**Absorbance reader for 96-well plates**

**Who and why**
- Small hospital and food laboratories run immunoassays in plates. They need a compact bench reader, driven from a computer, that their own staff can look after.

**Must fit**
- ANSI/SLAS 96-well plates: base 127.76 x 85.48 mm, up to 15.2 mm high, wells at 9 mm pitch, A1 centred 14.38 mm from the left edge and 11.24 mm from the back.
- Our 24 V, 30 W adapter (5.5 x 2.1 mm plug) and a USB type B cable.

**Reading**
- 405, 450, 492 and 620 nm, with room for at least two more. The laboratory changes wavelengths itself, without realigning anything.
- A whole plate at one wavelength in 15 s.
- 0 to 3 OD in a lit room at 15 to 35 °C.

**Size and handling**
- Closed, at most 400 wide, 220 deep and 150 mm high, for narrow benches.
- At most 3 kg.
- Opens for loading with one hand and at most 2 N, and stays open.
- Withstands a 30 N thumb on the middle of the plate's near edge during loading.

**Duty and cleaning**
- 40 plates a day, 250 days a year, for seven years.
- A full plate spilt during loading (40 ml) must not reach the electronics.
- Wiped with water and 70% ethanol.

**Business**
- 1,500 a year.
- Factory cost at most 700 euros.
- We are a laboratory instrument maker with hand assembly. Tooling must pay back within three years.
- We can calibrate each unit, but have nobody to align optics by hand.

## Design

## What the plate and the bench dictate

Twelve columns span 11 x 9 = 99 mm. If the plate moves lengthwise past a fixed row of beams, a dark space of at least 99 + 128 = 227 mm is needed, before walls. The depth limit is 220 mm, so this motion must run across the width.

Seven years are 70,000 reads. Optical density is the logarithm of a ratio of two light levels, so stray light and lamp drift both become errors. Each unit can be calibrated but not aligned, so machined seats must set the beams.

## Which part moves

| Option | Result |
|---|---|
| 96 fixed beams | No motion, but 96 detectors and 192 lenses; loses on cost |
| Plate fixed, optics travel | Light guides flex on every read, and bending changes their light |
| Front drawer past eight fixed beams | Needs over 227 mm of depth |
| **Plate travels sideways through a fixed row of eight beams** | Nine detectors with a reference; fits the width |

The right half becomes a loading bay under a lid, the left half a closed dark chamber. The stroke is 145 mm: 43 to the first column, 99 of reading and 3 spare. The base is 347 mm long.

## One lamp for eight wells

A lamp and filters for each channel would take 8 x 4 = 32 filters. One filtered lamp, split by fibres, takes four. The cost aim decides for the split.

- A white and a violet LED share a condenser; white LEDs give little at 405 nm.
- An eight-place wheel holds four filters and four blanks. The holders slide in from its rim, so a hatch with two screws gives access while lamp and wheel stay put.
- Nine 1 mm polymer fibres feed eight wells and a reference, which corrects lamp drift.

Each fibre ends 10.5 mm below a 6 mm lens, behind a 1.5 mm bore. I estimate a beam 2.8 mm wide in the well, to be tested.

In each of the bars above and below the plate, the lens seats and the narrower light bores come from one set-up. Two spacers join the bars, with 5.96 mm spigots in 6 mm seats. Radial play is 0.02 mm per joint, so play lets the bars shift by at most 0.04 mm. The upper bar's spigot seats are bored from below, in a second set-up, whose error adds to that. This replaces hand alignment of the bars.

## Moving and holding the plate

A 2 mm lead screw would need 145 turns for the 290 mm there and back: 14.5 s at ten turns a second, nearly the whole read time. A belt on a 20-tooth, 2 mm pulley moves 40 mm a turn and needs 7.25 turns. Half the motor's 0.06 N m holding torque gives 0.03 / 0.00637 = 4.7 N, against about 2 N needed.

The carrier runs on two 6 mm ground rods. Two plain bushes, centred 70 mm apart, guide it on the rear rod. A 6.1 mm fork rides the front rod and tolerates error in rod spacing. Plain bushes cost less than ball bushes, and 70,000 x 0.29 m is 20 km of travel.

The nest is 128.4 mm long, and 86.2 mm from its near wall to two coned pins. A leaf spring presses a plate of nominal width against them with 2 to 3.5 N.

## Keeping out light and liquid

The lid drops over a 4 mm rim round the bay, with a rib behind it as a second trap. The tunnel mouth is 17 mm above the nest floor, 1 mm lower than the upper optics, so an over-tall plate hits plastic first. A magnet in the lid tells the controller that it is shut.

A drip tray forms the bay's floor. To its 6.5 mm sill it holds about 161 x 153 x 5 mm, or 120 ml after its raised caps. The bay reaches about 11 mm past the tray's right wall, over a rod block and bare deck, so the housing has a 2 mm roof over this strip. It clears the block by 1.2 mm and the carrier by 2 mm in height, and falls 1 mm towards the tray. A cover glass over the eight lenses beneath the plate gives one flat face to wipe.

## Materials and processes at 1,500 a year

| Pieces | Material | Process and what it asks |
|---|---|---|
| Housing, base, lid | PC-ABS | Injection moulding: 3 mm walls, 1° draft, slides for rear holes |
| Hinge leaves; tray; window; filter holders | PA6-GF30; PP; PC; ABS | Injection moulding: draft, short cores |
| Chassis, hatch cover | Aluminium 5052 | Laser; the chassis is folded at one radius |
| Carrier, optical bars, rod blocks, belt block, motor plate, lamp block | Aluminium 6061 | Milling: round inside corners, related bores in one set-up |
| Filter wheel | Aluminium 6061 | Turning, then milling |
| Spacers, snout; fibre ends; hinge and locating pins | Aluminium 6061; brass; stainless 303 | Turning: stock drills, chamfers |
| Locator spring, filter retainer | Stainless 301 | Laser; the spring has one bend |
| Screen, belt plate | Stainless 304 | Laser; the screen is folded once, the plate is tapped |
| Filter blanks; light seal; cover glass | ABS; foam; soda-lime glass | Blanks and seal by laser; glass scored from sheet |

Moulds go to the covers, the drip tray and the small plastics. The inner frame is sheet and bar, with no large casting die to repay. Motors, belt, pulleys, rods, bushes, lenses, filters, light forks and the switch are catalogue parts.

## Building from the deck outwards

1. Press nuts, standoffs and grommet into the chassis; fit motor, wheel and lamp.
2. Add the tray, idler and lower bar; plug in the potted fibre bundle.
3. Lay the belt, fit the carrier on its rods, then clamp and tension the belt.
4. Add spacers, upper bar, detector board and screen, then the main board and switch.
5. Screw the chassis to the base. Fit the housing with its lid, then the last filter and the hatch cover.
6. Calibrate.

## Check against the brief

| Target | Verdict |
|---|---|
| Plate fit | Met: 0.64 mm total play in length; the standard's +0.5 mm leaves 0.14 mm, and 0.22 mm in width; a 15.2 mm plate clears the mouth by 1.8 mm |
| Adapter and USB | Met: 24 V x 0.75 A = 18 W of 30 W; openings for both sockets |
| Wavelengths | Met: four fitted, four places spare; changed through the hatch |
| 15 s read | To be tested; at 150 mm/s travel takes about 2 s |
| 0 to 3 OD, lit room, 15 to 35 °C | To be tested |
| Closed size | Met: 347 x 194 x 134 mm over grip and hinges, of 400 x 220 x 150 mm |
| 3 kg | Met: 2.6 kg |
| Opening | Met by calculation: a 1.7 N lid, its weight halfway to the grip, needs about 0.9 N; it rests at 100° |
| 30 N on near edge | Met: the front rod takes 27.2 N, at 76 MPa (420 steel yields at about 345 MPa even annealed) and 0.77 mm sag (8 mm is free below the carrier's front edge) with its ends taken as free to tilt |
| Seven years' duty | To be tested, bush wear first |
| 40 ml spill | Open: the tray holds 120 ml, and the roof over the right rod block drips 150.1 - 149 = 1.1 mm inside the tray's wall, the bay's front edge 82.9 - 82.4 = 0.5 mm. The three screwed joints from tray to housing have 0.3 + 0.2 + 0.2 = 0.7 mm of play, which leaves 0.4 mm at the roof and can put the front edge 0.2 mm over the wall's 1.2 mm rim. A hanging drop is about 4 mm wide, so some may fall outside. Half a drop and the play ask for 2 + 0.7 = 2.7 mm: before release the roof's edge must move 1.6 mm and the bay's front edge 2.2 mm further in. Drops that creep along the rods and over that wall are to be tested |
| Wiping | To be tested on the PC-ABS and the PC window; PP, glass and anodised aluminium suit it |
| 700 euros, tooling payback | Not costed: needs parts prices, assembly hours and mould quotes over 3 x 1,500 = 4,500 readers; served by four filters instead of 32, plain bushes, and sheet and bar inside |
| No hand alignment | To be tested: bored seats and spigots set the beams, but the lamp block and motor plate hang on screws with 0.2 mm of play all round |

Weak spots, the first two still open:

- The two LEDs sit side by side, so their beams slant. The weakest fibre may get half the light of the strongest; calibration evens out the level, but that channel loses 0.3 OD of range, so the 3 OD test must include it.
- The same 30 N on the plate's rear left corner would bend the rear rod by about 1.4 mm. The carrier could then touch the idler's screw, 0.85 mm below it. An 8 mm rear rod, with bushes and bores to suit, would bend 1.4 x (6/8)^4 = 0.44 mm.
- The open lid stands about 277 mm high and swings 63 mm behind its hinge axis.
- The lid shuts out light but does not seal against liquid.
- Changing a filter means laying the reader on its back.

design.py (build123d, millimetres) builds the pieces and their assembly, and ends with product, the parts list, where each made piece names the folder of its shop programs. Its other words: bodies: what moves as one, the first standing still; joins: how the copies of a body hold; joints: a tree, each at 0 in the pose drawn; holds_by: the pair that keeps a setting, or hand, or load; loose: taken away before the rest moves; stops: copies that meet at the end of a range; couples: gears, screws, belts and cables; followers: pushed along until they touch; springs: their two ends; order: each copy with the way it comes from, and how far; show: about six seconds of the product at work; pushed: stays until it is moved on; bends: pressed aside as the other moves; in_place: wound, tied or threaded where it sits; yearly: how many are made in a year; spec: the ratings, loads, sizes and flows of such a product; harnesses: wires and cables with their ends, holds and runs, cut to length. Part 1 of 2:

FILE: design.py
"""Eight-channel absorbance reader for 96-well plates."""
import math
from functools import cache

from build123d import *


# Mouldings
WALL, DRAFT, RIB = 3, 1, 1.8
BASE_L, BASE_W, BASE_Z, BASE_H = 347, 189, 6, 7
LENGTH, DEPTH, FLOOR_Z = 341, 183, BASE_Z + WALL  # the housing at its foot
LEDGE_Z, BAND_Z, CROWN_Z, CROWN_R = 91, 123, 133.5, 2000
SLOPE = math.tan(math.radians(DRAFT))
HALF_L, HALF_W = (size / 2 - (LEDGE_Z - FLOOR_Z) * SLOPE for size in (LENGTH, DEPTH))  # at the ledge
STEP_X, BAND_Y = -1.5, (30, 82)
BAY, RIM_H, RIM_SET, RIM_FRONT, RIM_Y = (4, 163.5, -83, 63.5), 4, 3.5, 4.5, 65.5
HOOD = [(-80, 90), (-79.5, 108), (39, 108), (RIM_Y - 0.5, 94), (RIM_Y, 90)]
ROOF = [(149, 91), (149.1, 93), (164.5, 94), (164.5, 92)]  # over the right rod block; its edge drips inside the tray's wall
MOUTH = [(-77.5, 85), (-76.5, 103), (42, 103), (62.5, 92), (63, 85)]  # lower than the optics, so that it stops a plate that stands too high
VEE_X, VEE_TIP_Z, VEE_ANGLE, VEE_BEVEL, VEE_DEPTH = 84.5, 28, 26, 7.5, 2.5
STATUS, STATUS_SIDE, WINDOW_FLANGE = (-12.5, -78, 128), 12, 1.5
SKIRT, SKIRT_GAP, SEAL, SEAL_T = (2.7, 4.4), 2, (1.8, 4.8), 3  # round the status LED
PANEL_X, PANEL_GAP, PANEL_GAP_Z = -75, 88, 56  # opening for the sockets
CASE_POSTS = [(-160, -80.5, 98), (-160, 80.5, 98), (160, -80.5, 72), (112, 80.5, 72)]
INSERT_D, INSERT_L, SHORT_INSERT_L = 4, 6, 4
DECK_POSTS = [(side * x, y) for x, y in ((142, -55), (157.5, 64)) for side in (-1, 1)]
FEET = [(x, y) for x in (-145, 145) for y in (-73, 73)]
HATCH_X, HATCH_W, HATCH_L, HATCH_LAP, HATCH_SCREWS = 101, 38, 56, 10, [(0, -33), (0, 33)]  # under the filter wheel
LID_X0, LID_OPEN, LID_RIB_Y = -0.7, 100, 67
MAGNET, MAGNET_D, MAGNET_T = (3, -83, 25.5), 6, 3  # in the lid's front left corner
LID_X = (LID_X0 + HALF_L) / 2
CHANNEL_W, CHANNEL_H, GRIP_W, GRIP_OUT = 100, 2.5, 68, 5.5
HINGE_X, HINGE_L, HINGE_OUT, KNUCKLE_R, HINGE_PIN = (27, 142), 28, 3.5, 3.3, 3
LEAF_W, LEAF_HOLE_Z, LEAF_HOLE_X, STOP_R = 18, 12.5, (-8, 8), 8.5
TIGHT, KNURL_L = 0.02, 4  # interference of a pressed pin; knurl of the hinge's pin
BODY_BORE, LID_BORE, PAD_T, PAD_HOLE = HINGE_PIN - TIGHT, HINGE_PIN + 0.2, 1.2, 5  # pads behind the hinges take inserts

# Microplate, ANSI/SLAS 1 to 4
PLATE_L, PLATE_W, PLATE_H, FLANGE_H, PITCH, ROWS, COLUMNS = 127.76, 85.48, 14.35, 2.41, 9, 8, 12
PLATE_X, PLATE_Y, PLATE_Z = 70.5, -15, 86

# Carrier, about the middle of the plate's underside
CARRIER, CARRIER_T, LUG_Z = (-73.5, 77.5, -49, 75), 3, -9
NEST = (-64.2, 64.2, PLATE_W / 2 - 86.2, PLATE_W / 2 + 0.15)  # SBS nest; the spring holds the plate against two locating pins
LOCATOR_D, LOCATOR_H, LOCATOR_LAND, LOCATOR_ANGLE = 6, 8, 2, 15
LOCATORS = [(x, (PLATE_W + LOCATOR_D) / 2) for x in (-45, 45)]
NEST_RELIEF_D, LEAD_IN, LARGE_R, SMALL_R, CLAMP_THREAD = 6, 0.8, 4.5, 3, 4.3
WINDOW, FINGER_GAP, SPRING_GAP = (-58.5, 58.5, -37, 37), (-39, 39, -46.5, -36), (-14, 14, -46.5, -30)
FORK_W, FORK_Y, FORK_SLOT = 21, -58, 6.1
RAIL_Y, BUSH_X, BUSH_D, BUSH_L = -42.5, (2.5, 72.5), 8, 10
RELIEFS = [(-85, 89, RAIL_Y, 54), (-85, -2.5, 40, 87), (7.5, 67.5, 40, 87), (-85, 89, 66, 87)]  # underside
ROD_CHANNELS, ROD_CHANNEL_Z = [(-80, -2.5, 55.5, 64.5), (7.5, 67.5, 55.5, 64.5)], 1.3
SPRING_RELIEF = (-34, 14, -46.5, -30)
MARKER, MARKER_D = (70.5, 6.5), 3
FLAG, FLAG_D, FLAG_L = (-69, 46), 2.5, 14
SPRING_T, SPRING_W, SPRING_H, SPRING_L, SPRING_Z, SPRING_HOLES = 0.6, 20, 5.4, 50, -6, (-46, -38)
FLARE_Z, FLARE_R, FLARE_L, FLARE_ANGLE = 1.8, 2.4, 3.5, 25

# Transport
STROKE, ROD_D, ROD_L, ROD_Y, ROD_Z = 145, 6, 324, (-68.5, 45), 83
BLOCK_X, BLOCK_T, BLOCK_Y, BLOCK_H, BLOCK_DIP, BLOCK_DIP_H, BLOCK_HOLES = 157, 10, (-73.5, 59), 26, (-52, 38), 18, (-35, 32)
STOP_PIN, STOP_D = (54, 85), 4
DECK_Z, DECK_T, DECK_L, DECK_Y, BEND_R = 64, 2, 326, (-72, 87), 2  # chassis
UNDER_Z = DECK_Z - DECK_T
FLANGE, REAR_FLANGE_X, REAR_CORNER_Y, PANEL_W, PANEL_H = 20, (-151, 104), 70, 92, 54.5
TEETH, BELT_PITCH, BELT_W, BELT_BACK, BELT_LAND, TOOTH_R = 20, 2, 6, 0.38, 0.25, 0.55  # GT2 belt
PITCH_R = TEETH * BELT_PITCH / (2 * math.pi)
DRIVE_X, BELT_C, BELT_Y, BELT_Z = -135, 210, 60, 76  # the motor stands in the dry half
IDLER_X, IDLER_SLOT, IDLER_SPACER, WASHER_T = DRIVE_X + BELT_C, 10, 6, 0.5
RUN_Y = BELT_Y - PITCH_R + BELT_LAND  # toothed side of the belt's front run
CLAMP_X, CLAMP_L, CLAMP_T, CLAMP_H, CLAMP_STEP, CLAMP_PLATE_T = 40, 24, 6.5, 10.5, 0.5, 3
CLAMP_LAND, CLAMP_EAR, CLAMP_EAR_T = 4, 7, 4.5
CLAMP_SCREWS, CLAMP_FIXING = [(x, -2.3) for x in (-6, 6)], [(x, 3.5) for x in (-15.5, 15.5)]
MOTOR_S, MOTOR_L, MOTOR_P, MOTOR_PILOT, SHAFT_D, SHAFT_L = 28, 32, 23, 22, 5, 20  # NEMA 11
MOTOR_HOLES = [(x * MOTOR_P / 2, y * MOTOR_P / 2) for x in (-1, 1) for y in (-1, 1)]
SENSOR_HOLES, SENSOR_EAR, SENSOR_LIFT, LEAD_HOLE = (-10, 10), 3, 5, 6
GROMMET_HOLE, GROMMET_BORE, GROMMET_D, GROMMET_LIP = 16, 12, 21, 2  # passes a JST PH housing of 4
TRAY, TRAY_T, TRAY_H, TRAY_SILL, TRAY_SCREWS = (-13, 151.5, -84.3, 72), 1.5, 11.5, 6.5, [(x, 77) for x in (10, 95)]  # holds 120 ml

# Optics
BEAM_X, REFERENCE_Y = -22, 72
BEAMS = [PLATE_Y + PITCH * (k - (ROWS - 1) / 2) for k in range(ROWS)] + [REFERENCE_Y]  # wells 96, pitch 9
BAR_L, BAR_W, LOWER_H, UPPER_H, UPPER_Z = 170, 16, 17, 12, 104
NOTCHES, NOTCH_H, LOWER_HOLES = [(-75, -53), (26, 68)], 4, (-61, 42)
FIBRE_D, TIP_SEAT, APERTURE_D, LENS_D, LENS_BACK, LENS_SEAT = 1, 3.5, 1.5, 6, 10.5, 2
TIP_D, TIP_L, TIP_BORE, TIP_SCREW_Z, GLASS = 3, 5, 1.1, 2, (15, 75, 1)
PUPIL_D, DIODE_WELL, DIODE_H = 5, (12, 7), 2.5
SPACER_Y, SPACER_D, SPIGOT_D, SPIGOT_L, HEAD_SINK = (-80, 80), 8, 6, 3, 4
SPACER_L, SPACER_BORE, SLIP, EDGE = UPPER_Z - DECK_Z - LOWER_H, 3.3, 0.04, 0.3
SOURCE_X, WHEEL_Z, SOURCE_W, SOURCE_LOW = 80, 35.5, 32, 25.5
SOURCE_TOP, SOURCE_HOLES, SOURCE_THREAD = WHEEL_Z - UNDER_Z, (-11.5, 11.5), 7.5
MOTOR_PLATE_T, LAMP_AT, LAMP_T, CONDENSER_D, CONDENSER_SEAT, LAMP_BORE = 8, 36, 19, 12, 6.5, 10
SNOUT_D, SNOUT_L, SNOUT_COLLAR, SNOUT_STEP, SNOUT_BORE, SNOUT_MOUTH, SNOUT_BEVEL = 11, 12, 14, 2, 9, 6.4, 1.5
WHEEL_AT, WHEEL_D, WHEEL_T, HUB_D, HUB_L = 9, 43, 5, 15, 7
FILTER_R, FILTER_D, FILTER_T, FILTER_PLAY, FILTER_CLEAR, PLACES = 18, 8, 3, 0.2, 5.5, 8
SLOT_W, SLOT_H, HOLDER_T, HOLDER_END, NOSE_D, NOSE_H = 11, 4, 4.2, 7, 8, 1
FILTERS = [(FILTER_R * math.cos(a), FILTER_R * math.sin(a)) for a in (2 * math.pi * k / PLACES for k in range(PLACES))]
RETAINER_T, RETAINER_D, FINGER_W, FINGER_EYE, RETAINER_THREAD, RETAINER_HOLES = 0.3, 16, 4, 10.5, 4.5, [(x, y) for x in (-4, 4) for y in (-4, 4)]
WHEEL_FLAG, WHEEL_FORK = (-10 * math.cos(math.pi / PLACES), 10 * math.sin(math.pi / PLACES)), (-9.7, 0)
FERRULE_D, FERRULE_L, FERRULE_BORE, FERRULE_HEAD, FERRULE_HEAD_L = 6, 14.5, 3.7, 7.5, 2

# Boards
BOARD_T, STANDOFF_L = 1.6, 14
MAIN_Y, MAIN_BOARD, MAIN_HOLES = 84, (-43, 43, -100, 0), [(x, y) for x in (-38, 38) for y in (-95, -7.5)]
USB_X, JACK_X, SOCKET_Z, SWITCH = -20, 20, 42.5, (PANEL_X - 20, 24)
MAIN_PLUGS = {"J2": (36, -52, -90), "J4": (-38, -22, -90), "J5": (-29, -95, 0), "J6": (-13, -95, 0), "J7": (38, -64, -90), "J8": (6, -95, 0), "J9": (22, -95, 0)}
DETECTOR_PLUG, STATUS_LED, LID_SENSOR, LED_PLUG = (-22, -80), (5.5, -73.5), (9.5, -77.8), (3, 0)
SCREEN, SCREEN_T, SCREEN_LIFT, SCREEN_LIP, SCREEN_HOLES = (-38, 12, -60, 56), 0.5, 3, 10, [(0, y) for y in (-55.5, 26, 51)]
DETECTOR_BOARD, DETECTOR_HOLES = (-36, 14.5, -84, 76.5), [(-4, -66), *SCREEN_HOLES]
DETECTOR_PINS = ["+3V3", "GND", "STATUS", "SDA", "LID", "SCL"]
LED_BOARD, LED_HOLES = (-3, SOURCE_LOW, -16, 16), [(FILTER_R, y) for y in (-11.5, 11.5)]
TIE_FRONT, TIE_UPRIGHT, TIE_Z = (-55, 10, 60, 120), -39, DECK_Z - FLANGE + 8

# Rocker switch 21 x 15, about the middle of its rim's underside
ROCKER_Z, ROCKER_R, ROCKER_UNDER, ROCKER_TILT, STEM_W, STEM_L, STEM_NOSE = 1, 8.3, 2, 10, 4, 7, 1
PLUNGER_D, PLUNGER_L, PLUNGER_BORE, PLUNGER_STROKE, COIL_D, COIL_WIRE, COIL_FREE = 2.4, 4.8, 2.5, 0.5, 2.3, 0.35, 7
BLADE_Z, BLADE_L, BLADE_T, BLADE_WAIST, BLADE_TILT, HORN_X, HORN_W, HORN_H = -9, 15.6, 0.5, 2.8, 8, 2.7, 2, 4.2
TAB_X, TAB_W, TAB_T, TAB_END, WELL_X, SWITCH_FLOOR = 7, 4.8, 0.8, -20, ROCKER_R + 0.15, -11

CUT, KEEP = Mode.SUBTRACT, Mode.INTERSECT
UP = (Align.CENTER, Align.CENTER, Align.MIN)
OUTWARD = (-1, 1, -1, 1)
CORE = {2: 1.6, 2.5: 2.05, 3: 2.5}  # tap drills


def area(x0, x1, y0, y1, radius=0, mode=Mode.ADD):
    with Locations(((x0 + x1) / 2, (y0 + y1) / 2)):
        RectangleRounded(x1 - x0, y1 - y0, radius, mode=mode) if radius else Rectangle(x1 - x0, y1 - y0, mode=mode)


def slab(bounds, z0, z1, radius=0, taper=0, mode=Mode.ADD):
    """A rectangle extruded from z0 to z1."""
    with BuildSketch(Plane.XY.offset(z0), mode=Mode.PRIVATE) as outline:
        area(*bounds, radius)
    extrude(outline.sketch, amount=z1 - z0, taper=taper, mode=mode)


def rounds(d, z0, z1, at=((0, 0),), mode=Mode.ADD):
    with Locations(*[(x, y, z0) for x, y in at]):
        Cylinder(d / 2, z1 - z0, align=UP, mode=mode)


def holes(d, z0, z1, at=((0, 0),)):
    rounds(d, z0, z1, at, CUT)


def tapped(d, depth, at, into):
    """Blind threads from the points at, along into; the tap drill goes 1 deeper."""
    with Locations(*[Plane(p, z_dir=into).location for p in at]):
        holes(d, 0, depth)
        holes(CORE[d], 0, depth + 1)


def tube(d, bore, length):
    with BuildPart() as piece:
        with BuildSketch():
            Circle(d / 2)
            Circle(bore / 2, mode=CUT)
        extrude(amount=length)
    return piece.part


# ---- Mouldings

def dome(inset=0):
    with BuildPart() as crown:
        with BuildSketch(Plane.XZ):
            with Locations((0, CROWN_Z - CROWN_R)):
                Circle(CROWN_R - inset)
            area(0, LENGTH, 0, CROWN_Z + 1, mode=KEEP)
        revolve(axis=Axis.Z)
    return crown.part.rotate(Axis.Z, 45)


@cache
def hull(inset=0):
    """The housing as a solid, less inset all round."""
    with BuildPart() as body:
        x, y = LENGTH / 2 - inset, DEPTH / 2 - inset
        slab((-x, x, -y, y), FLOOR_Z, CROWN_Z + 1, 4 - inset / 3, DRAFT)
        add(dome(inset), mode=KEEP)
        with BuildSketch(Plane.YZ.shift_origin((0, 0, -inset))):  # the crown falls to a flat band at the rear
            with BuildLine():
                middle = (sum(BAND_Y) / 2, (CROWN_Z + BAND_Z) / 2)
                for end, way in (((BAND_Y[0], CROWN_Z), 1), ((BAND_Y[1], BAND_Z), -1)):
                    TangentArc(end, middle, tangent=(way, 0))
                Polyline((BAND_Y[1], BAND_Z), (DEPTH, BAND_Z), (DEPTH, CROWN_Z + 1), (BAND_Y[0], CROWN_Z + 1), (BAND_Y[0], CROWN_Z))
            make_face()
        extrude(amount=LENGTH, both=True, mode=CUT)
        slab((STEP_X - inset - (CROWN_Z + 1 - LEDGE_Z) * SLOPE, LENGTH, -DEPTH, DEPTH), CROWN_Z + 1, LEDGE_Z - inset, taper=DRAFT, mode=CUT)
        brow = [e for e in body.edges() if e.bounding_box().min.Z > BAND_Z - WALL - 1 and e.bounding_box().max.Y < 0 and e.length > LENGTH / 4]
        fillet(brow, 1 - inset / 10)
        front = Plane((VEE_X, -y, FLOOR_Z), x_dir=(1, 0, 0), z_dir=(0, -1, SLOPE))
        for depth in (-1, VEE_DEPTH):  # finger recess under the lid's grip
            tip = VEE_TIP_Z - FLOOR_Z + depth * VEE_BEVEL / VEE_DEPTH / math.sin(math.radians(VEE_ANGLE))
            half = (LEDGE_Z - tip) * math.tan(math.radians(VEE_ANGLE))
            with BuildSketch(front.offset(-depth)):
                Polygon((0, tip), (half, LEDGE_Z), (-half, LEDGE_Z), align=None)
        loft(mode=CUT)
    return body.part


def tunnel():
    """The way from the bay into the closed half."""
    with BuildPart() as way:
        with BuildSketch(Plane.YZ.offset(STEP_X - 2 * WALL)):
            Polygon(*MOUTH, align=None)
        extrude(amount=BAY[0] - STEP_X + 3 * WALL)
        slab((STEP_X, BAY[0] + WALL, MOUTH[1][0] + 0.5, HOOD[2][0] - 1), MOUTH[1][1], HOOD[1][1] - WALL, taper=DRAFT)  # cores the hood
        slab((-20, BAY[0] + 1.5, -DEPTH, DEPTH), MOUTH[0][1], BAND_Z, taper=3, mode=KEEP)
    return way.part


def panel_gap():
    with BuildPart() as gap:
        slab((PANEL_X - PANEL_GAP / 2, PANEL_X + PANEL_GAP / 2, DEPTH / 2 - 15, DEPTH / 2 + 3), FLOOR_Z, PANEL_GAP_Z, taper=3)
    return gap.part


def status_triangle(grow):
    with BuildSketch() as mark:
        Polygon((0, 0), (0, STATUS_SIDE), (-STATUS_SIDE, 0), align=None)
        offset(amount=grow)
    return mark.sketch


def hinge_holes(z):
    """Holes for the inserts, z above the ledge, as solids."""
    with BuildPart() as pins:
        with Locations(Plane.XZ.offset(z * SLOPE - HALF_W).location):
            rounds(INSERT_D, -WALL, PAD_HOLE, [(x + dx, LEDGE_Z + z) for x in HINGE_X for dx in LEAF_HOLE_X])
    return pins.part


def hinge_pads(shift, top, z):
    """Thicken the rear wall from the ceiling at top to under the inserts at z."""
    for x in HINGE_X:
        slab((x + shift - HINGE_L / 2, x + shift + HINGE_L / 2, HALF_W - WALL - PAD_T - (top - z) * SLOPE, DEPTH), top, z - 5, taper=DRAFT / 2)


def make_housing():
    with BuildPart() as inside:
        for x, y, z in CASE_POSTS:  # bosses for inserts, each tied to its wall
            top = CROWN_Z if x < 0 else LEDGE_Z - 1.5
            with Locations((x, y, z)):
                Cone(4, 4 + (top - z) * SLOPE / 2, top - z, align=UP)
            slab((x - RIB / 2, x + RIB / 2, *sorted((y, math.copysign(DEPTH, y)))), top, z + 1, taper=DRAFT / 2)
        hinge_pads(0, LEDGE_Z - 1.5, LEDGE_Z - LEAF_HOLE_Z)
        hem = UPPER_Z + UPPER_H + BOARD_T + SKIRT_GAP  # a skirt round the window's seat keeps its light from the optics
        extrude(Pos(*STATUS[:2], CROWN_Z) * status_triangle(SKIRT[1]), amount=hem - CROWN_Z, taper=DRAFT)
        extrude(Pos(*STATUS[:2], hem) * status_triangle(SKIRT[0]), amount=STATUS[2] - hem, taper=DRAFT, mode=CUT)
        add(hull(1), mode=KEEP)
    with BuildPart() as housing:
        add(hull())
        add(hull(WALL), mode=CUT)
        slab((LID_X0 + RIM_SET, HALF_L - RIM_SET, RIM_FRONT - HALF_W, RIM_Y), LEDGE_Z, LEDGE_Z + RIM_H, 1, DRAFT)
        with BuildSketch(Plane.YZ.offset(STEP_X - 1)):
            Polygon(*HOOD, align=None)
        extrude(amount=BAY[0] - STEP_X + 1)
        slab(BAY, BAND_Z, LEDGE_Z - WALL, 2, DRAFT, CUT)
        slab((ROOF[0][0], *BAY[1:]), LEDGE_Z - WALL, ROOF[1][1] - 0.5, 2, DRAFT, CUT)  # cored from below, up into the roof
        with BuildSketch(Plane.XZ.offset(-BAY[3] - 1)):
            Polygon(*ROOF, align=None)
        extrude(amount=BAY[3] - BAY[2] + 2)
        with Locations((*CASE_POSTS[2][:2], LEDGE_Z - 2)):  # carries the front right boss up to the roof
            Cone(4.3, 4.4, 3.5, align=UP)
        add(inside.part)
        add([tunnel(), panel_gap(), hinge_holes(-LEAF_HOLE_Z)], mode=CUT)
        for x, y, z in CASE_POSTS:
            cored = (LEDGE_Z - 1 if x > 0 > y else LEDGE_Z - WALL - 1 if x > 0 else BAND_Z - WALL if y > 0 else BAND_Z) - z - INSERT_L
            holes(INSERT_D, z, z + INSERT_L, [(x, y)])
            with Locations((x, y, z + INSERT_L)):
                Cone(INSERT_D / 2, INSERT_D / 2 - cored * SLOPE, cored, align=UP, mode=CUT)
        with BuildSketch(Plane.XY.offset(CROWN_Z)):
            with Locations(STATUS[:2]):
                add(status_triangle(0.6))
        extrude(amount=STATUS[2] - CROWN_Z, taper=DRAFT, mode=CUT)
    return housing.part


def make_status_window():
    with BuildPart() as window:
        extrude(status_triangle(0.4), amount=2 * WALL, taper=DRAFT)
        add(dome().moved(Pos(STATUS).inverse()), mode=KEEP)
        under = Plane.XY.offset(-WINDOW_FLANGE)
        extrude(under * status_triangle(2.2), amount=WINDOW_FLANGE, taper=DRAFT)  # glued flange
        extrude(under * status_triangle(-1.1), amount=3.7, taper=DRAFT, mode=CUT)  # cored over the LED
    return window.part


def make_light_seal():
    """Foam between the detector board and the skirt under the status window."""
    with BuildPart() as seal:
        extrude(status_triangle(SEAL[1]) - status_triangle(SEAL[0]), amount=SEAL_T)
    return seal.part


@cache
def lid_hull(inset=0):
    """The lid as a solid, less inset all round; the origin lies in the middle of its rim."""
    x, y, top = HALF_L - LID_X - inset, HALF_W - inset, BAND_Z - LEDGE_Z - inset
    with BuildPart() as body:
        slab((-x, x, -y, y), 0, top, 3 - inset / 3, DRAFT)
        fillet(body.edges().group_by(Axis.Z)[-1], 1)
        with BuildSketch(Plane.XZ):  # shallow channel along the top
            with Locations((0, top - CHANNEL_H)):
                Trapezoid(CHANNEL_W + 8 + inset / 2, 2 * CHANNEL_H, 32, align=(Align.CENTER, Align.MAX), rotation=180)
        extrude(amount=DEPTH, both=True, mode=CUT)
    return body.part


def hood_gap():
    """Where the lid's left wall lies over the tunnel's hood."""
    with BuildPart() as gap:
        with BuildSketch(Plane.YZ.offset(LID_X0 - LID_X - 2)):
            Polygon(*[(y + dy, max(z + 0.5 - LEDGE_Z, 0)) for (y, z), dy in zip(HOOD, (-2, -1.5, 0.5, 0.5, 0.5))], align=None)
        extrude(amount=WALL + 3)
        slab((LID_X0 - LID_X - 1, 0, -DEPTH, DEPTH), 0, BAND_Z - LEDGE_Z, taper=3, mode=KEEP)
    return gap.part


def lid_holes():
    return hinge_holes(LEAF_HOLE_Z).moved(Pos(-LID_X, 0, -LEDGE_Z))


def make_lid():
    top = BAND_Z - LEDGE_Z
    with BuildPart() as ribs:
        slab((-DEPTH, DEPTH, LID_RIB_Y, LID_RIB_Y + RIB), top, 0, taper=DRAFT / 2)  # light trap behind the bay's rim
        for x in (-34, 34):
            slab((x - RIB / 2, x + RIB / 2, LID_RIB_Y + 1, DEPTH), top, 2, taper=DRAFT / 2)
        hinge_pads(-LID_X, top, LEAF_HOLE_Z)
        x, y, z, r = MAGNET[0] - LID_X, *MAGNET[1:], MAGNET_D / 2  # the magnet's pocket
        slab((-DEPTH, x + MAGNET_T + RIB, -DEPTH, y + r + RIB), top, z - r, taper=DRAFT / 2)
        slab((x - 0.1, x + MAGNET_T + 0.1, y - r - 0.1, y + r + 0.1), z - r, z + r, taper=DRAFT / 2, mode=CUT)
        add(lid_hull(1), mode=KEEP)
    with BuildPart() as lid:
        add(lid_hull())
        with BuildSketch():  # curved grip
            with BuildLine():
                arc = SagittaArc((-GRIP_W / 2, 0.5 - HALF_W), (GRIP_W / 2, 0.5 - HALF_W), -GRIP_OUT)
                Line(arc @ 0, arc @ 1)
            make_face()
        extrude(amount=2.5, dir=(0, 0, 1), taper=2 * DRAFT)
        add([lid_hull(WALL), hood_gap()], mode=CUT)
        add(ribs.part)
        add(lid_holes(), mode=CUT)
    return lid.part


def make_leaf(knuckles, bore):
    """A hinge leaf about its pin. Its ridge meets that of the other leaf when the lid is open."""
    step, stop = HINGE_L / 5, math.radians(LID_OPEN / 2)
    tip = (STOP_R * math.cos(stop), -STOP_R * math.sin(stop))
    with BuildPart() as leaf:
        with BuildSketch(Plane.XZ) as plan:
            area(-HINGE_L / 2, HINGE_L / 2, -LEAF_W, -KNUCKLE_R - 0.5)
            with Locations(*[(k * step, -1) for k in knuckles]):
                Rectangle(step - 0.2, 3 * KNUCKLE_R)
        extrude(amount=STOP_R, both=True, taper=DRAFT / 2)
        with BuildSketch(Plane.YZ):
            Circle(KNUCKLE_R)
            face, back = WALL - HINGE_OUT, -HINGE_OUT
            Polygon((0, 0), (-KNUCKLE_R, 0), (back, -1), (back, -LEAF_W - 1), (face, -LEAF_W - 1), (face, tip[1] - 1.5), (tip[0], tip[1] - 0.8), tip, align=None)
        extrude(amount=HINGE_L, both=True, mode=KEEP)
        Cylinder(bore / 2, HINGE_L, rotation=(0, 90, 0), mode=CUT)
        with Locations(*[Location((x, 0, -LEAF_HOLE_Z), (90, 0, 0)) for x in LEAF_HOLE_X]):
            Hole(1.7, STOP_R)
    return leaf.part


def make_body_leaf():
    return make_leaf((-2, 0, 2), BODY_BORE)


def make_lid_leaf():
    return make_leaf((-1, 1), LID_BORE)


def make_hinge_pin():
    """The end at z = 0 goes into the outer knuckle last; its knurl is drawn plain"""
    return make_pin(HINGE_PIN, HINGE_L)


BASE_POSTS = CASE_POSTS + [(x, y, UNDER_Z) for x, y in DECK_POSTS]


def post(x, y, z, r, z0, mode):
    with Locations((x, y, z0)):
        Cone(r + (z - z0) * SLOPE, r, z - z0, align=UP, mode=mode)


def make_base():
    with BuildPart() as base:
        slab((-BASE_L / 2, BASE_L / 2, -BASE_W / 2, BASE_W / 2), BASE_Z, BASE_Z + BASE_H, 4, DRAFT)
        chamfer(base.edges().group_by(Axis.Z)[-1], 1.8)
        x, y = LENGTH / 2 + 0.3, DEPTH / 2 + 0.3
        slab((-x, x, -y, y), BASE_Z + BASE_H, FLOOR_Z, 3, DRAFT, CUT)
        for x, y in DECK_POSTS[1::2]:  # ribs between the chassis posts
            slab((-x, x, y - RIB / 2, y + RIB / 2), FLOOR_Z, FLOOR_Z + 5, taper=DRAFT)
        for x, y in DECK_POSTS[:2]:
            slab((x - RIB / 2, x + RIB / 2, y, DECK_POSTS[-1][1]), FLOOR_Z, FLOOR_Z + 5, taper=DRAFT)
        slab((HATCH_X - HATCH_W / 2, HATCH_X + HATCH_W / 2, PLATE_Y - HATCH_L / 2, PLATE_Y + HATCH_L / 2), FLOOR_Z, BASE_Z, 5, DRAFT, CUT)
        for _, y in HATCH_SCREWS:
            post(HATCH_X, PLATE_Y + y, FLOOR_Z + WALL, INSERT_D, FLOOR_Z, Mode.ADD)
            holes(INSERT_D, BASE_Z, FLOOR_Z + WALL, [(HATCH_X, PLATE_Y + y)])
        for x, y, z in BASE_POSTS:  # hollow posts, screwed from below
            post(x, y, z, 5.5, FLOOR_Z, Mode.ADD)
            post(x, y, z - WALL, 3.4, BASE_Z, CUT)
            holes(3.4, z - WALL, z, [(x, y)])
    return base.part


def make_hatch_cover():
    """Comes off, with the reader on its back, to change filters."""
    x, y = HATCH_W / 2 + HATCH_LAP, HATCH_L / 2 + HATCH_LAP
    with BuildPart() as cover:
        slab((-x, x, -y, y), 0, DECK_T, 5)
        holes(3.4, 0, DECK_T, HATCH_SCREWS)
    return cover.part


# ---- Chassis and transport

HOME = (PLATE_X + FLAG[0] - STROKE, PLATE_Y + FLAG[1])  # the carrier's flag, at the inner end of its travel
GROMMET = (HOME[0] + 14.5, HOME[1])
NUTS_BELOW = ([(x, y) for x in (-BLOCK_X, BLOCK_X) for y in BLOCK_HOLES] + [(BEAM_X, y) for y in LOWER_HOLES]
              + [(HOME[0], HOME[1] + y) for y in SENSOR_HOLES] + TRAY_SCREWS)
STANDOFFS = [(PANEL_X - x, MAIN_Y + y) for x, y in MAIN_HOLES]
HANGER_X = (SOURCE_X + MOTOR_PLATE_T / 2, SOURCE_X + LAMP_AT + LAMP_T / 2)
HANGERS = [(x, PLATE_Y + y) for x in HANGER_X for y in SOURCE_HOLES]


def deck_holes():
    with BuildSketch() as cuts:
        for d, at in ((4.2, NUTS_BELOW + DECK_POSTS + STANDOFFS), (3.4, HANGERS), (MOTOR_PILOT + 0.2, [(DRIVE_X, BELT_Y)]),
                      (2.8, [(DRIVE_X + x, BELT_Y + y) for x, y in MOTOR_HOLES]), (GROMMET_HOLE, [GROMMET]), (8, [(BEAM_X, REFERENCE_Y)])):
            with Locations(*at):
                Circle(d / 2)
        with Locations((IDLER_X, BELT_Y)):
            SlotOverall(IDLER_SLOT, 3.4)  # tensions the belt, to 6 N a run
        with Locations((BEAM_X, PLATE_Y)):
            SlotCenterToCenter((ROWS - 1) * PITCH, 8, rotation=90)
    return cuts.sketch


def front_holes():
    """Pairs of slots that leave a bar for a cable tie."""
    with BuildSketch() as cuts:
        with Locations(*[Pos(x, TIE_Z) for x in TIE_FRONT], Pos(TIE_UPRIGHT, TIE_Z) * Rot(0, 0, 90)):
            with GridLocations(0, 6, 1, 2):
                SlotOverall(5, 2)
    return cuts.sketch


def rear_holes():
    with BuildSketch() as cuts:
        with Locations((PANEL_X - USB_X, SOCKET_Z)):
            RectangleRounded(14, 13, 1)  # USB type B
        with Locations((PANEL_X - JACK_X, SOCKET_Z)):
            RectangleRounded(12, 13, 1)  # barrel jack 5.5 x 2.1
        with Locations(SWITCH):
            Rectangle(19.4, 13)
    return cuts.sketch


def make_chassis():
    """Deck with a flange at the front and one at the rear, which carries the sockets' panel."""
    outer = BEND_R + DECK_T
    with BuildPart() as chassis:
        with BuildSketch(Plane.YZ) as section:
            area(*DECK_Y, -DECK_Z, DECK_Z, outer)
            area(DECK_Y[0] + DECK_T, DECK_Y[1] - DECK_T, -DECK_Z - 1, UNDER_Z, BEND_R, CUT)
        extrude(amount=DECK_L / 2, both=True)
        slab((-DECK_L, DECK_L, -DEPTH, DEPTH), -DECK_Z, DECK_Z - PANEL_H, mode=CUT)
        for bounds in ((-DECK_L, DECK_L, -DEPTH, 0), (-DECK_L, PANEL_X - PANEL_W / 2, 0, DEPTH), (PANEL_X + PANEL_W / 2, DECK_L, 0, DEPTH)):
            slab(bounds, 0, DECK_Z - FLANGE, mode=CUT)
        for x0, x1 in ((-DECK_L, REAR_FLANGE_X[0]), (REAR_FLANGE_X[1], DECK_L)):  # room for the housing's posts
            slab((x0, x1, REAR_CORNER_Y, DEPTH), 0, DECK_Z, mode=CUT)
        extrude(Plane.XY.offset(UNDER_Z) * deck_holes(), amount=DECK_T, mode=CUT)
        extrude(Plane.XZ.offset(-DECK_Y[0]) * front_holes(), amount=-DECK_T, mode=CUT)
        extrude(Plane.XZ.offset(-DECK_Y[1]) * rear_holes(), amount=DECK_T, mode=CUT)
    return chassis.part


TRAY_CAPS = [(x, PLATE_Y, 8, 2 * SOURCE_HOLES[1] + 8) for x in HANGER_X] + [(*DECK_POSTS[1], 8, 10)]  # over the screw heads and the nut on the deck
TRAY_COLLAR, CAP_H = (IDLER_X, BELT_Y, IDLER_SLOT + 6, 9), 3.5


def mound(x, y, length, width, grow, height, mode=Mode.ADD):
    with BuildPart(mode=Mode.PRIVATE) as shape:
        slab((-length / 2 - grow, length / 2 + grow, -width / 2 - grow, width / 2 + grow), 0, height, SMALL_R + grow)
        draft(shape.faces().group_by(Axis.Z)[1], Plane.XY, 2 * DRAFT)
    add(Pos(x, y) * shape.part, mode=mode)


def make_drip_tray():
    """The bay's floor, which is wiped with the carrier pushed in. Its one opening, for the idler, has a collar as high as its sill."""
    with BuildPart() as tray:
        slab(TRAY, 0, TRAY_H, 5, DRAFT)
        slab([v - (TRAY_T - 0.1) * side for v, side in zip(TRAY, OUTWARD)], TRAY_H, TRAY_T, 3.6, DRAFT, CUT)
        fillet(tray.faces().filter_by(Plane.XY).sort_by(Axis.Z)[1].edges(), 1)
        slab((TRAY[0] - 5, TRAY[0] + 6, TRAY[2] - 5, TRAY[3] + 5), TRAY_H, TRAY_SILL, taper=3 * DRAFT, mode=CUT)
        for cap in TRAY_CAPS:
            mound(*cap, TRAY_T, CAP_H + TRAY_T)
            mound(*cap, 0, CAP_H, CUT)
        mound(*TRAY_COLLAR, TRAY_T, TRAY_SILL)
        mound(*TRAY_COLLAR, 0, TRAY_SILL, CUT)
        for x, y in TRAY_SCREWS:
            slab((x - 6, x + 6, TRAY[3] - 5, y + 5), 0, TRAY_T, 3, DRAFT)
        holes(3.6, 0, TRAY_T, TRAY_SCREWS)
    return tray.part


def make_rod_block():
    with BuildPart() as block:
        slab((-BLOCK_T / 2, BLOCK_T / 2, *BLOCK_Y), 0, BLOCK_H)
        slab((-BLOCK_T, BLOCK_T, *BLOCK_DIP), BLOCK_DIP_H, BLOCK_H, mode=CUT)
        holes(3.4, 0, BLOCK_H, [(0, y) for y in BLOCK_HOLES])
        holes(3, ROD_Z - DECK_Z, BLOCK_H, [(0, y) for y in ROD_Y])  # set screws clamp the rods
        with Locations(Plane.YZ.location):
            holes(ROD_D, -BLOCK_T, BLOCK_T, [(y, ROD_Z - DECK_Z) for y in ROD_Y])
            holes(STOP_D - TIGHT, -BLOCK_T, BLOCK_T, [(STOP_PIN[0], STOP_PIN[1] - DECK_Z)])
    return block.part


NEST_CORNERS = [(x, y) for x in NEST[:2] for y in NEST[2:]]
CARRIER_PINS = [(FLAG_D, [FLAG]), (MARKER_D, [MARKER]), (LOCATOR_D, LOCATORS)]
CLAMP_THREADS = [(CLAMP_X + x - PLATE_X, RUN_Y + y - PLATE_Y) for x, y in CLAMP_FIXING]
REAR_ROD, ROD_LEVEL = ROD_Y[1] - PLATE_Y, ROD_Z - PLATE_Z
CARRIER_CORNERS = [(CARRIER[1], CARRIER[2], 1), (CARRIER[1], CARRIER[3], 1), (CARRIER[0], CARRIER[3], 1), (CARRIER[0], CARRIER[2], 1),
                   (-FORK_W / 2, CARRIER[2], LARGE_R), (-FORK_W / 2, FORK_Y, 1), (FORK_W / 2, FORK_Y, 1), (FORK_W / 2, CARRIER[2], LARGE_R)]


def make_carrier():
    with BuildPart() as carrier:
        with BuildSketch(Plane.XY.offset(LUG_Z)) as outline:
            Polygon(*[(x, y) for x, y, _ in CARRIER_CORNERS], align=None)
            for x, y, radius in CARRIER_CORNERS:
                fillet(outline.vertices().sort_by_distance((x, y, 0))[0], radius)
        extrude(amount=CARRIER_T - LUG_Z)
        for bounds in RELIEFS:
            slab(bounds, LUG_Z, -CARRIER_T, LARGE_R, mode=CUT)
        for bounds in ROD_CHANNELS:
            slab(bounds, LUG_Z, ROD_CHANNEL_Z, SMALL_R, mode=CUT)
        slab(SPRING_RELIEF, LUG_Z, -CARRIER_T, SMALL_R, mode=CUT)
        slab(WINDOW, LUG_Z, CARRIER_T, LARGE_R, mode=CUT)
        slab(SPRING_GAP, LUG_Z, CARRIER_T, SMALL_R, mode=CUT)
        slab(NEST, 0, CARRIER_T, mode=CUT)
        slab([v + LEAD_IN * side for v, side in zip(NEST, OUTWARD)], CARRIER_T, CARRIER_T - LEAD_IN, taper=45, mode=CUT)
        holes(NEST_RELIEF_D, 0, CARRIER_T, NEST_CORNERS)
        slab(FINGER_GAP, 0, CARRIER_T, SMALL_R, mode=CUT)
        slab((-FORK_W, FORK_W, FORK_Y - 1, CARRIER[2] - 1), ROD_LEVEL - FORK_SLOT / 2, ROD_LEVEL + FORK_SLOT / 2, mode=CUT)
        holes(LOCATOR_D + 1, 0, CARRIER_T, LOCATORS)
        for d, at in CARRIER_PINS:
            holes(d - TIGHT, LUG_Z, CARRIER_T, at)
        tapped(2.5, CLAMP_THREAD, [(x, y, -CARRIER_T) for x, y in CLAMP_THREADS], (0, 0, 1))
        with Locations(Plane.YZ.location):
            holes(BUSH_D, BUSH_X[0] - BUSH_L, CARRIER[1], [(REAR_ROD, ROD_LEVEL)])
        with Locations(Plane.XZ.location):
            holes(2.5, -RAIL_Y, -CARRIER[2], [(x, SPRING_Z) for x in SPRING_HOLES])
    return carrier.part


LOCATOR_TIP = LOCATOR_D - 2 * (LOCATOR_H - LOCATOR_LAND) * math.tan(math.radians(LOCATOR_ANGLE))


def make_locating_pin():
    """Its cone meets the plate before the spring does, and leads it down."""
    with BuildPart() as pin:
        rounds(LOCATOR_D, -CARRIER_T, LOCATOR_LAND)
        chamfer(pin.edges().sort_by(Axis.Z)[0], EDGE)
        with Locations((0, 0, LOCATOR_LAND)):
            Cone(LOCATOR_D / 2, LOCATOR_TIP / 2, LOCATOR_H - LOCATOR_LAND, align=UP)
    return pin.part


def make_locator_spring():
    """A leaf along x with an upright pad, whose flared top leads the plate in; y = 0 is its seat."""
    with BuildPart() as spring:
        with BuildSketch(Plane.YZ):
            with BuildLine():
                stem = Line((0, SPRING_Z - SPRING_H / 2), (0, FLARE_Z))
                bend = JernArc(stem @ 1, (0, 1), FLARE_R, FLARE_ANGLE)
                Line(bend @ 1, bend @ 1 + (bend % 1) * FLARE_L)
                Polyline(stem @ 0, stem @ 0 + (SPRING_T, 0), stem @ 1 + (SPRING_T, 0))
                outer = JernArc(stem @ 1 + (SPRING_T, 0), (0, 1), FLARE_R + SPRING_T, FLARE_ANGLE)
                Polyline(outer @ 1, outer @ 1 + (bend % 1) * FLARE_L, bend @ 1 + (bend % 1) * FLARE_L)
            make_face()
        extrude(amount=SPRING_W / 2, both=True)
        slab((-SPRING_L, 0, 0, SPRING_T), SPRING_Z - SPRING_H / 2, SPRING_Z + SPRING_H / 2)
        with Locations(Plane.XZ.location):
            holes(2.7, -1, 1, [(x, SPRING_Z) for x in SPRING_HOLES])
    return spring.part


GROOVES, GROOVE_W, GROOVE_H = [BELT_PITCH * (k - 5) for k in range(11)], 1.5, 0.8


def make_belt_block():
    """Grooved jaw under the carrier."""
    with BuildPart() as block:
        slab((-CLAMP_L / 2, CLAMP_L / 2, -CLAMP_STEP, CLAMP_T), -CLAMP_H, 0)
        slab((-CLAMP_L / 2 - CLAMP_EAR, CLAMP_L / 2 + CLAMP_EAR, -CLAMP_STEP, CLAMP_T), -CLAMP_EAR_T, 0)
        slab((-CLAMP_L, CLAMP_L, -1, 0), -CLAMP_H, -CLAMP_LAND, mode=CUT)
        with BuildSketch(Plane.XZ.offset(1)):
            with Locations(*[(x, -CLAMP_LAND - CLAMP_H / 2) for x in GROOVES]):
                SlotOverall(CLAMP_H, GROOVE_W, rotation=90)
        extrude(amount=-1 - GROOVE_H, mode=CUT)
        holes(2.7, -CLAMP_H, 0, CLAMP_FIXING)
        with Locations(Plane.XZ.location):
            holes(2.7, -CLAMP_T, 1, CLAMP_SCREWS)
    return block.part


def make_belt_plate():
    """Squeezes the belt into the grooves."""
    with BuildPart() as plate:
        slab((-CLAMP_L / 2, CLAMP_L / 2, -CLAMP_H, -0.1), 0, CLAMP_PLATE_T, 1)
        holes(2.5, 0, CLAMP_PLATE_T, CLAMP_SCREWS)
    return plate.part


# ---- Optics

def make_lower_bar():
    """Each fibre's tip is clamped against the mouth of a narrow bore, behind the focus of its lens, so that the beam stays slim."""
    beams = [(0, y) for y in BEAMS]
    with BuildPart() as bar:
        slab((-BAR_W / 2, BAR_W / 2, -BAR_L / 2, BAR_L / 2), 0, LOWER_H)
        for y0, y1 in NOTCHES:
            slab((-BAR_W, BAR_W, y0, y1), NOTCH_H, LOWER_H, mode=CUT)
        holes(TIP_D, 0, TIP_SEAT, beams)
        with Locations(Plane.YZ.location):
            holes(2, -BAR_W, 0, [(y, TIP_SCREW_Z) for y in BEAMS])
        holes(APERTURE_D, TIP_SEAT, LOWER_H, beams)
        holes(LENS_D + 0.1, TIP_SEAT + LENS_BACK, LOWER_H, beams)
        holes(SPIGOT_D, LOWER_H - SPIGOT_L - 0.5, LOWER_H, [(0, y) for y in SPACER_Y])
        holes(3, 0, LOWER_H, [(0, y) for y in SPACER_Y])
        holes(3.4, 0, NOTCH_H, [(0, y) for y in LOWER_HOLES])
    return bar.part


def make_fibre_tip():
    """A fibre is potted in it and polished flush with its end at z = 0."""
    with BuildPart() as tip:
        rounds(TIP_D - SLIP, -TIP_L, 0)
        chamfer(tip.edges().sort_by(Axis.Z)[-1], EDGE)
        holes(TIP_BORE, -TIP_L, 0)
    return tip.part


def make_cover_glass():
    """Sealed over the lenses that the plate passes, as one flat face to wipe."""
    with BuildPart() as glass:
        Box(*GLASS, align=UP)
    return glass.part


def make_upper_bar():
    """A lens and a shielded well for each photodiode."""
    beams, spacers = [(0, y) for y in BEAMS], [(0, y) for y in SPACER_Y]
    with BuildPart() as bar:
        slab((-BAR_W / 2, BAR_W / 2, -BAR_L / 2, BAR_L / 2), 0, UPPER_H)
        holes(PUPIL_D, 0, UPPER_H, beams)
        holes(LENS_D + 0.1, LENS_SEAT, UPPER_H, beams)
        with BuildSketch(Plane.XY.offset(UPPER_H)):
            with Locations(*beams):
                RectangleRounded(*DIODE_WELL, SMALL_R)
        extrude(amount=-DIODE_H, mode=CUT)
        holes(3.4, 0, UPPER_H, spacers)
        holes(SPIGOT_D, 0, SPIGOT_L + 0.5, spacers)
        holes(6.1, UPPER_H - HEAD_SINK, UPPER_H, spacers)
        holes(3, 0, UPPER_H, DETECTOR_HOLES)
    return bar.part


def make_spacer():
    """Its spigots line the two bars up."""
    with BuildPart() as spacer:
        rounds(SPIGOT_D - SLIP, -SPIGOT_L, SPACER_L + SPIGOT_L)
        chamfer(spacer.edges().filter_by(GeomType.CIRCLE), EDGE)
        rounds(SPACER_D, 0, SPACER_L)
        holes(SPACER_BORE, -SPIGOT_L, SPACER_L + SPIGOT_L)
    return spacer.part


def source_blank(thick):
    """A block about the filter wheel's axis; -x points up to the deck, from which it hangs."""
    slab((SOURCE_TOP, SOURCE_LOW, -SOURCE_W / 2, SOURCE_W / 2), 0, thick)
    tapped(3, SOURCE_THREAD, [(SOURCE_TOP, y, thick / 2) for y in SOURCE_HOLES], (1, 0, 0))


def make_motor_plate():
    """Carries the wheel's motor and the inlet of the fibres."""
    with BuildPart() as plate:
        source_blank(MOTOR_PLATE_T)
        holes(MOTOR_PILOT + 0.1, 0, MOTOR_PLATE_T)
        holes(2.7, 0, MOTOR_PLATE_T, MOTOR_HOLES)
        holes(FERRULE_D, 0, MOTOR_PLATE_T, FILTERS[:1])
        with Locations(Plane.YZ.location):
            holes(3, FILTER_R, SOURCE_LOW, [(0, MOTOR_PLATE_T / 2)])
    return plate.part


WHEEL_SENSOR_HOLES = [(WHEEL_FORK[0] + x, 0) for x in SENSOR_HOLES]


def make_lamp_block():
    """Holds the condenser in front of the LEDs, and the wheel's sensor."""
    with BuildPart() as block:
        source_blank(LAMP_T)
        holes(LAMP_BORE, 0, LAMP_T, FILTERS[:1])
        holes(CONDENSER_D + 0.1, 0, CONDENSER_SEAT, FILTERS[:1])
        holes(LEAD_HOLE, 0, LAMP_T, [WHEEL_FORK])
        tapped(3, SOURCE_THREAD, [(x, y, 0) for x, y in WHEEL_SENSOR_HOLES], (0, 0, 1))
        tapped(3, SOURCE_THREAD, [(x, y, LAMP_T) for x, y in LED_HOLES], (0, 0, -1))
    return block.part


def make_lamp_snout():
    """Encloses the two LEDs' slanting, unfiltered beams from the condenser to the wheel."""
    with BuildPart() as snout:
        rounds(CONDENSER_D, -SNOUT_STEP, 0)
        rounds(SNOUT_COLLAR, 0, SNOUT_STEP)
        rounds(SNOUT_D, 0, SNOUT_L)
        chamfer(snout.edges().sort_by(Axis.Z)[-1], SNOUT_BEVEL)  # room for a fingernail at the holder's ridge
        holes(SNOUT_BORE, -SNOUT_STEP, SNOUT_L - SNOUT_STEP)
        holes(SNOUT_MOUTH, 0, SNOUT_L)
    return snout.part


def make_filter_wheel():
    """The filters slide in from the rim. The floor of its bore seats on the end of the motor's shaft."""
    face = HUB_L + WHEEL_T
    with BuildPart() as wheel:
        rounds(HUB_D, 0, HUB_L)
        rounds(WHEEL_D, HUB_L, face)
        holes(SHAFT_D, 0, SHAFT_L - WHEEL_AT)
        holes(FILTER_CLEAR, HUB_L, face, FILTERS)
        with BuildSketch(Plane.XY.offset(face)):
            with PolarLocations(FILTER_R + SLOT_W / 2, PLACES):
                SlotCenterToCenter(SLOT_W, SLOT_W)
        extrude(amount=-SLOT_H, mode=CUT)
        tapped(2, RETAINER_THREAD, [(x, y, face) for x, y in RETAINER_HOLES], (0, 0, -1))
        holes(FLAG_D - TIGHT, HUB_L, face, [WHEEL_FLAG])
        with Locations(Plane.XZ.location):
            holes(3, 0, HUB_D, [(0, HUB_L / 2)])
    return wheel.part


def make_retainer():
    """A spring finger for each holder presses it into its slot."""
    with BuildPart() as star:
        with BuildSketch():
            Circle(RETAINER_D / 2)
            with PolarLocations(FILTER_R / 2, PLACES):
                Rectangle(FILTER_R, FINGER_W)
            with Locations(*FILTERS):
                Circle(FINGER_EYE / 2)
        extrude(amount=RETAINER_T)
        holes(NOSE_D, 0, RETAINER_T, FILTERS)
        holes(2.2, 0, RETAINER_T, RETAINER_HOLES)
    return star.part


def make_filter_holder():
    """A filter or a blank is bedded in it with silicone."""
    r = (SLOT_W - FILTER_PLAY) / 2
    with BuildPart() as holder:
        with BuildSketch() as plan:
            area(0, HOLDER_END, -r, r)
            fillet(plan.vertices().group_by(Axis.X)[-1], 2.5)
            Circle(r)
        extrude(amount=HOLDER_T, taper=DRAFT)
        chamfer(holder.edges().group_by(Axis.Z)[-1], 0.6)
        slab((HOLDER_END - 1.4, HOLDER_END - 0.1, -2.8, 2.8), HOLDER_T - 1, HOLDER_T + 1, taper=DRAFT)
        with Locations((0, 0, HOLDER_T)):
            Cone(NOSE_D / 2, NOSE_D / 2 - NOSE_H, NOSE_H, align=UP)
        holes(FILTER_CLEAR, 0, HOLDER_T + NOSE_H)
        Cone((FILTER_D + FILTER_PLAY) / 2, (FILTER_D + FILTER_PLAY / 2) / 2, FILTER_T + FILTER_PLAY, align=UP, mode=CUT)
    return holder.part


def make_filter():
    """A filter, or the blank for a spare place."""
    with BuildPart() as disc:
        rounds(FILTER_D, 0, FILTER_T)
    return disc.part

def make_ferrule():
    """The nine fibres are potted in it and polished flush."""
    with BuildPart() as ferrule:
        rounds(FERRULE_D - SLIP, 0, FERRULE_L)
        chamfer(ferrule.edges().sort_by(Axis.Z)[-1], EDGE)
        rounds(FERRULE_HEAD, -FERRULE_HEAD_L, 0)
        holes(FERRULE_BORE, -FERRULE_HEAD_L, FERRULE_L)
    return ferrule.part


def make_board(bounds, screws):
    with BuildPart() as board:
        slab(bounds, 0, BOARD_T)
        holes(3.2, 0, BOARD_T, screws)
    return board.part


def make_main_board():
    return make_board(MAIN_BOARD, MAIN_HOLES)


def make_detector_board():
    return make_board(DETECTOR_BOARD, DETECTOR_HOLES)


def make_screen():
    """Shields the amplifiers."""
    x0, x1, y0, y1 = SCREEN
    with BuildPart() as screen:
        with BuildSketch(Plane.XZ.offset(-y1)):
            area(x0, DEPTH, -DEPTH, SCREEN_T, 2 * SCREEN_T)
            area(x0 + SCREEN_T, DEPTH, -DEPTH, 0, SCREEN_T, CUT)
            area(x0, x1, -SCREEN_LIP, SCREEN_T, mode=KEEP)
        extrude(amount=y1 - y0)
        holes(3.4, 0, SCREEN_T, SCREEN_HOLES)
    return screen.part


def make_led_board():
    return make_board(LED_BOARD, LED_HOLES)



def make_microplate():
    wells = [tuple(p.position)[:2] for p in GridLocations(PITCH, PITCH, COLUMNS, ROWS)]
    with BuildPart() as plate:
        slab((-PLATE_L / 2, PLATE_L / 2, -PLATE_W / 2, PLATE_W / 2), 0, FLANGE_H, 3.18)
        with BuildSketch() as body:
            Rectangle(124, 82)
            chamfer(body.vertices().group_by(Axis.X)[0], 5)  # marks the side of A1
        extrude(amount=PLATE_H)
        extrude(offset(body.sketch, -1.2, mode=Mode.PRIVATE), amount=PLATE_H - 1.2, mode=CUT)
        rounds(8.2, 2.5, PLATE_H, wells)
        holes(6.8, 3.5, PLATE_H, wells)
    return plate.part


def make_motor():
    with BuildPart() as motor:
        slab((-MOTOR_S / 2, MOTOR_S / 2, -MOTOR_S / 2, MOTOR_S / 2), -MOTOR_L, 0)
        chamfer(motor.edges().filter_by(Axis.Z), 2.5)
        rounds(MOTOR_PILOT, 0, 2)
        holes(SHAFT_D + 0.1, 6 - MOTOR_L, 2)
        holes(2.5, -2.5, 0, MOTOR_HOLES)
    return motor.part


def make_motor_shaft():
    with BuildPart() as shaft:
        rounds(SHAFT_D, 6.1 - MOTOR_L, SHAFT_L)
        chamfer(shaft.edges().sort_by(Axis.Z)[-1], 0.5)
    return shaft.part


PULLEY_SCREWS = [Location((0, 0, -8), turn) for turn in ((90, 0, 0), (0, 90, 0))]


def make_pulley(bore, hub):
    """z = 0 is the middle of the belt."""
    land = PITCH_R - BELT_LAND
    with BuildPart() as pulley:
        with BuildSketch():
            Circle(land)
            with PolarLocations(land - 0.15, TEETH):
                Circle(TOOTH_R + 0.05, mode=CUT)
        extrude(amount=3.5, both=True)
        rounds(16, 3.5, 4.5)
        rounds(16, -4.5 - hub, -3.5)
        holes(bore, -4.5 - hub, 4.5)
        if hub:
            with Locations(*PULLEY_SCREWS):
                holes(3, 0, 8)
    return pulley.part


def make_belt():
    land, count = PITCH_R - BELT_LAND, BELT_C // BELT_PITCH
    with BuildPart() as belt:
        with BuildSketch():
            SlotCenterToCenter(BELT_C, 2 * (PITCH_R + BELT_BACK))
            SlotCenterToCenter(BELT_C, 2 * land, mode=CUT)
            with GridLocations(BELT_PITCH, 2 * (land - 0.1), count - 1, 2):  # those on the pulleys are left out
                Circle(TOOTH_R - 0.05)
        extrude(amount=BELT_W / 2, both=True)
    return belt.part


def make_sensor():
    """Light fork with a 5 slot along y; its leads leave from below."""
    with BuildPart() as sensor:
        slab((-13, 13, -3, 3), 0, SENSOR_EAR, 2.9)
        slab((-7, 7, -3, 3), 0, 10.5)
        slab((-2.5, 2.5, -3, 3), SENSOR_EAR, 10.5, mode=CUT)
        holes(3.2, 0, SENSOR_EAR, [(x, 0) for x in SENSOR_HOLES])
    return sensor.part


def make_lens(d, bulge):
    with BuildPart() as lens:
        with BuildSketch(Plane.XZ):
            with BuildLine():
                TangentArc((0, 1.5 + bulge), (d / 2, 1.5), tangent=(1, 0))
                Polyline((d / 2, 1.5), (d / 2, 0), (0, 0), (0, 1.5 + bulge))
            make_face()
        revolve(axis=Axis.Z)
    return lens.part


def make_switch():
    ledge = ROCKER_Z - ROCKER_R * math.sin(math.asin(ROCKER_UNDER / ROCKER_R) + math.radians(ROCKER_TILT))
    contact = BLADE_Z - (TAB_X + TAB_T / 2) * math.tan(math.radians(BLADE_TILT))
    with BuildPart() as switch:
        slab((-10.5, 10.5, -7.5, 7.5), 0, 2, 1)
        slab((-9.45, 9.45, -6.35, 6.35), -12.5, 0)
        with BuildSketch(Plane.XZ):  # snap wedges
            Polygon((9.4, -1.6), (10.15, -2.4), (9.4, -8), align=None)
            mirror(about=Plane.YZ)
        extrude(amount=2.9, both=True)
        slab((-WELL_X, WELL_X, -5.65, 5.65), ledge, 2, mode=CUT)  # the ledges stop the rocker both ways
        slab((-WELL_X, WELL_X, -4.5, 4.5), SWITCH_FLOOR, ledge, mode=CUT)
        with Locations(Location((0, 0, ROCKER_Z), (90, 0, 0))):
            Hole(0.65, 6.1)
        for x, z0, z1 in ((-TAB_X, SWITCH_FLOOR, contact), (0, TAB_END, BLADE_Z + 2 * BLADE_T), (TAB_X, TAB_END, contact)):
            slab((x - TAB_T / 2, x + TAB_T / 2, -TAB_W / 2, TAB_W / 2), z0, z1)  # the blade's rest; 4.8 tabs that end as its fork and its contact
        with BuildSketch(Plane.XZ.shift_origin((0, 0, BLADE_Z))):  # knife edge in the fork
            Polygon((0, 0), (TAB_T, -TAB_T), (TAB_T, 2 * BLADE_T), (-TAB_T, 2 * BLADE_T), (-TAB_T, -TAB_T), align=None)
        extrude(amount=BLADE_WAIST / 2 + 0.05, both=True, mode=CUT)
    return switch.part
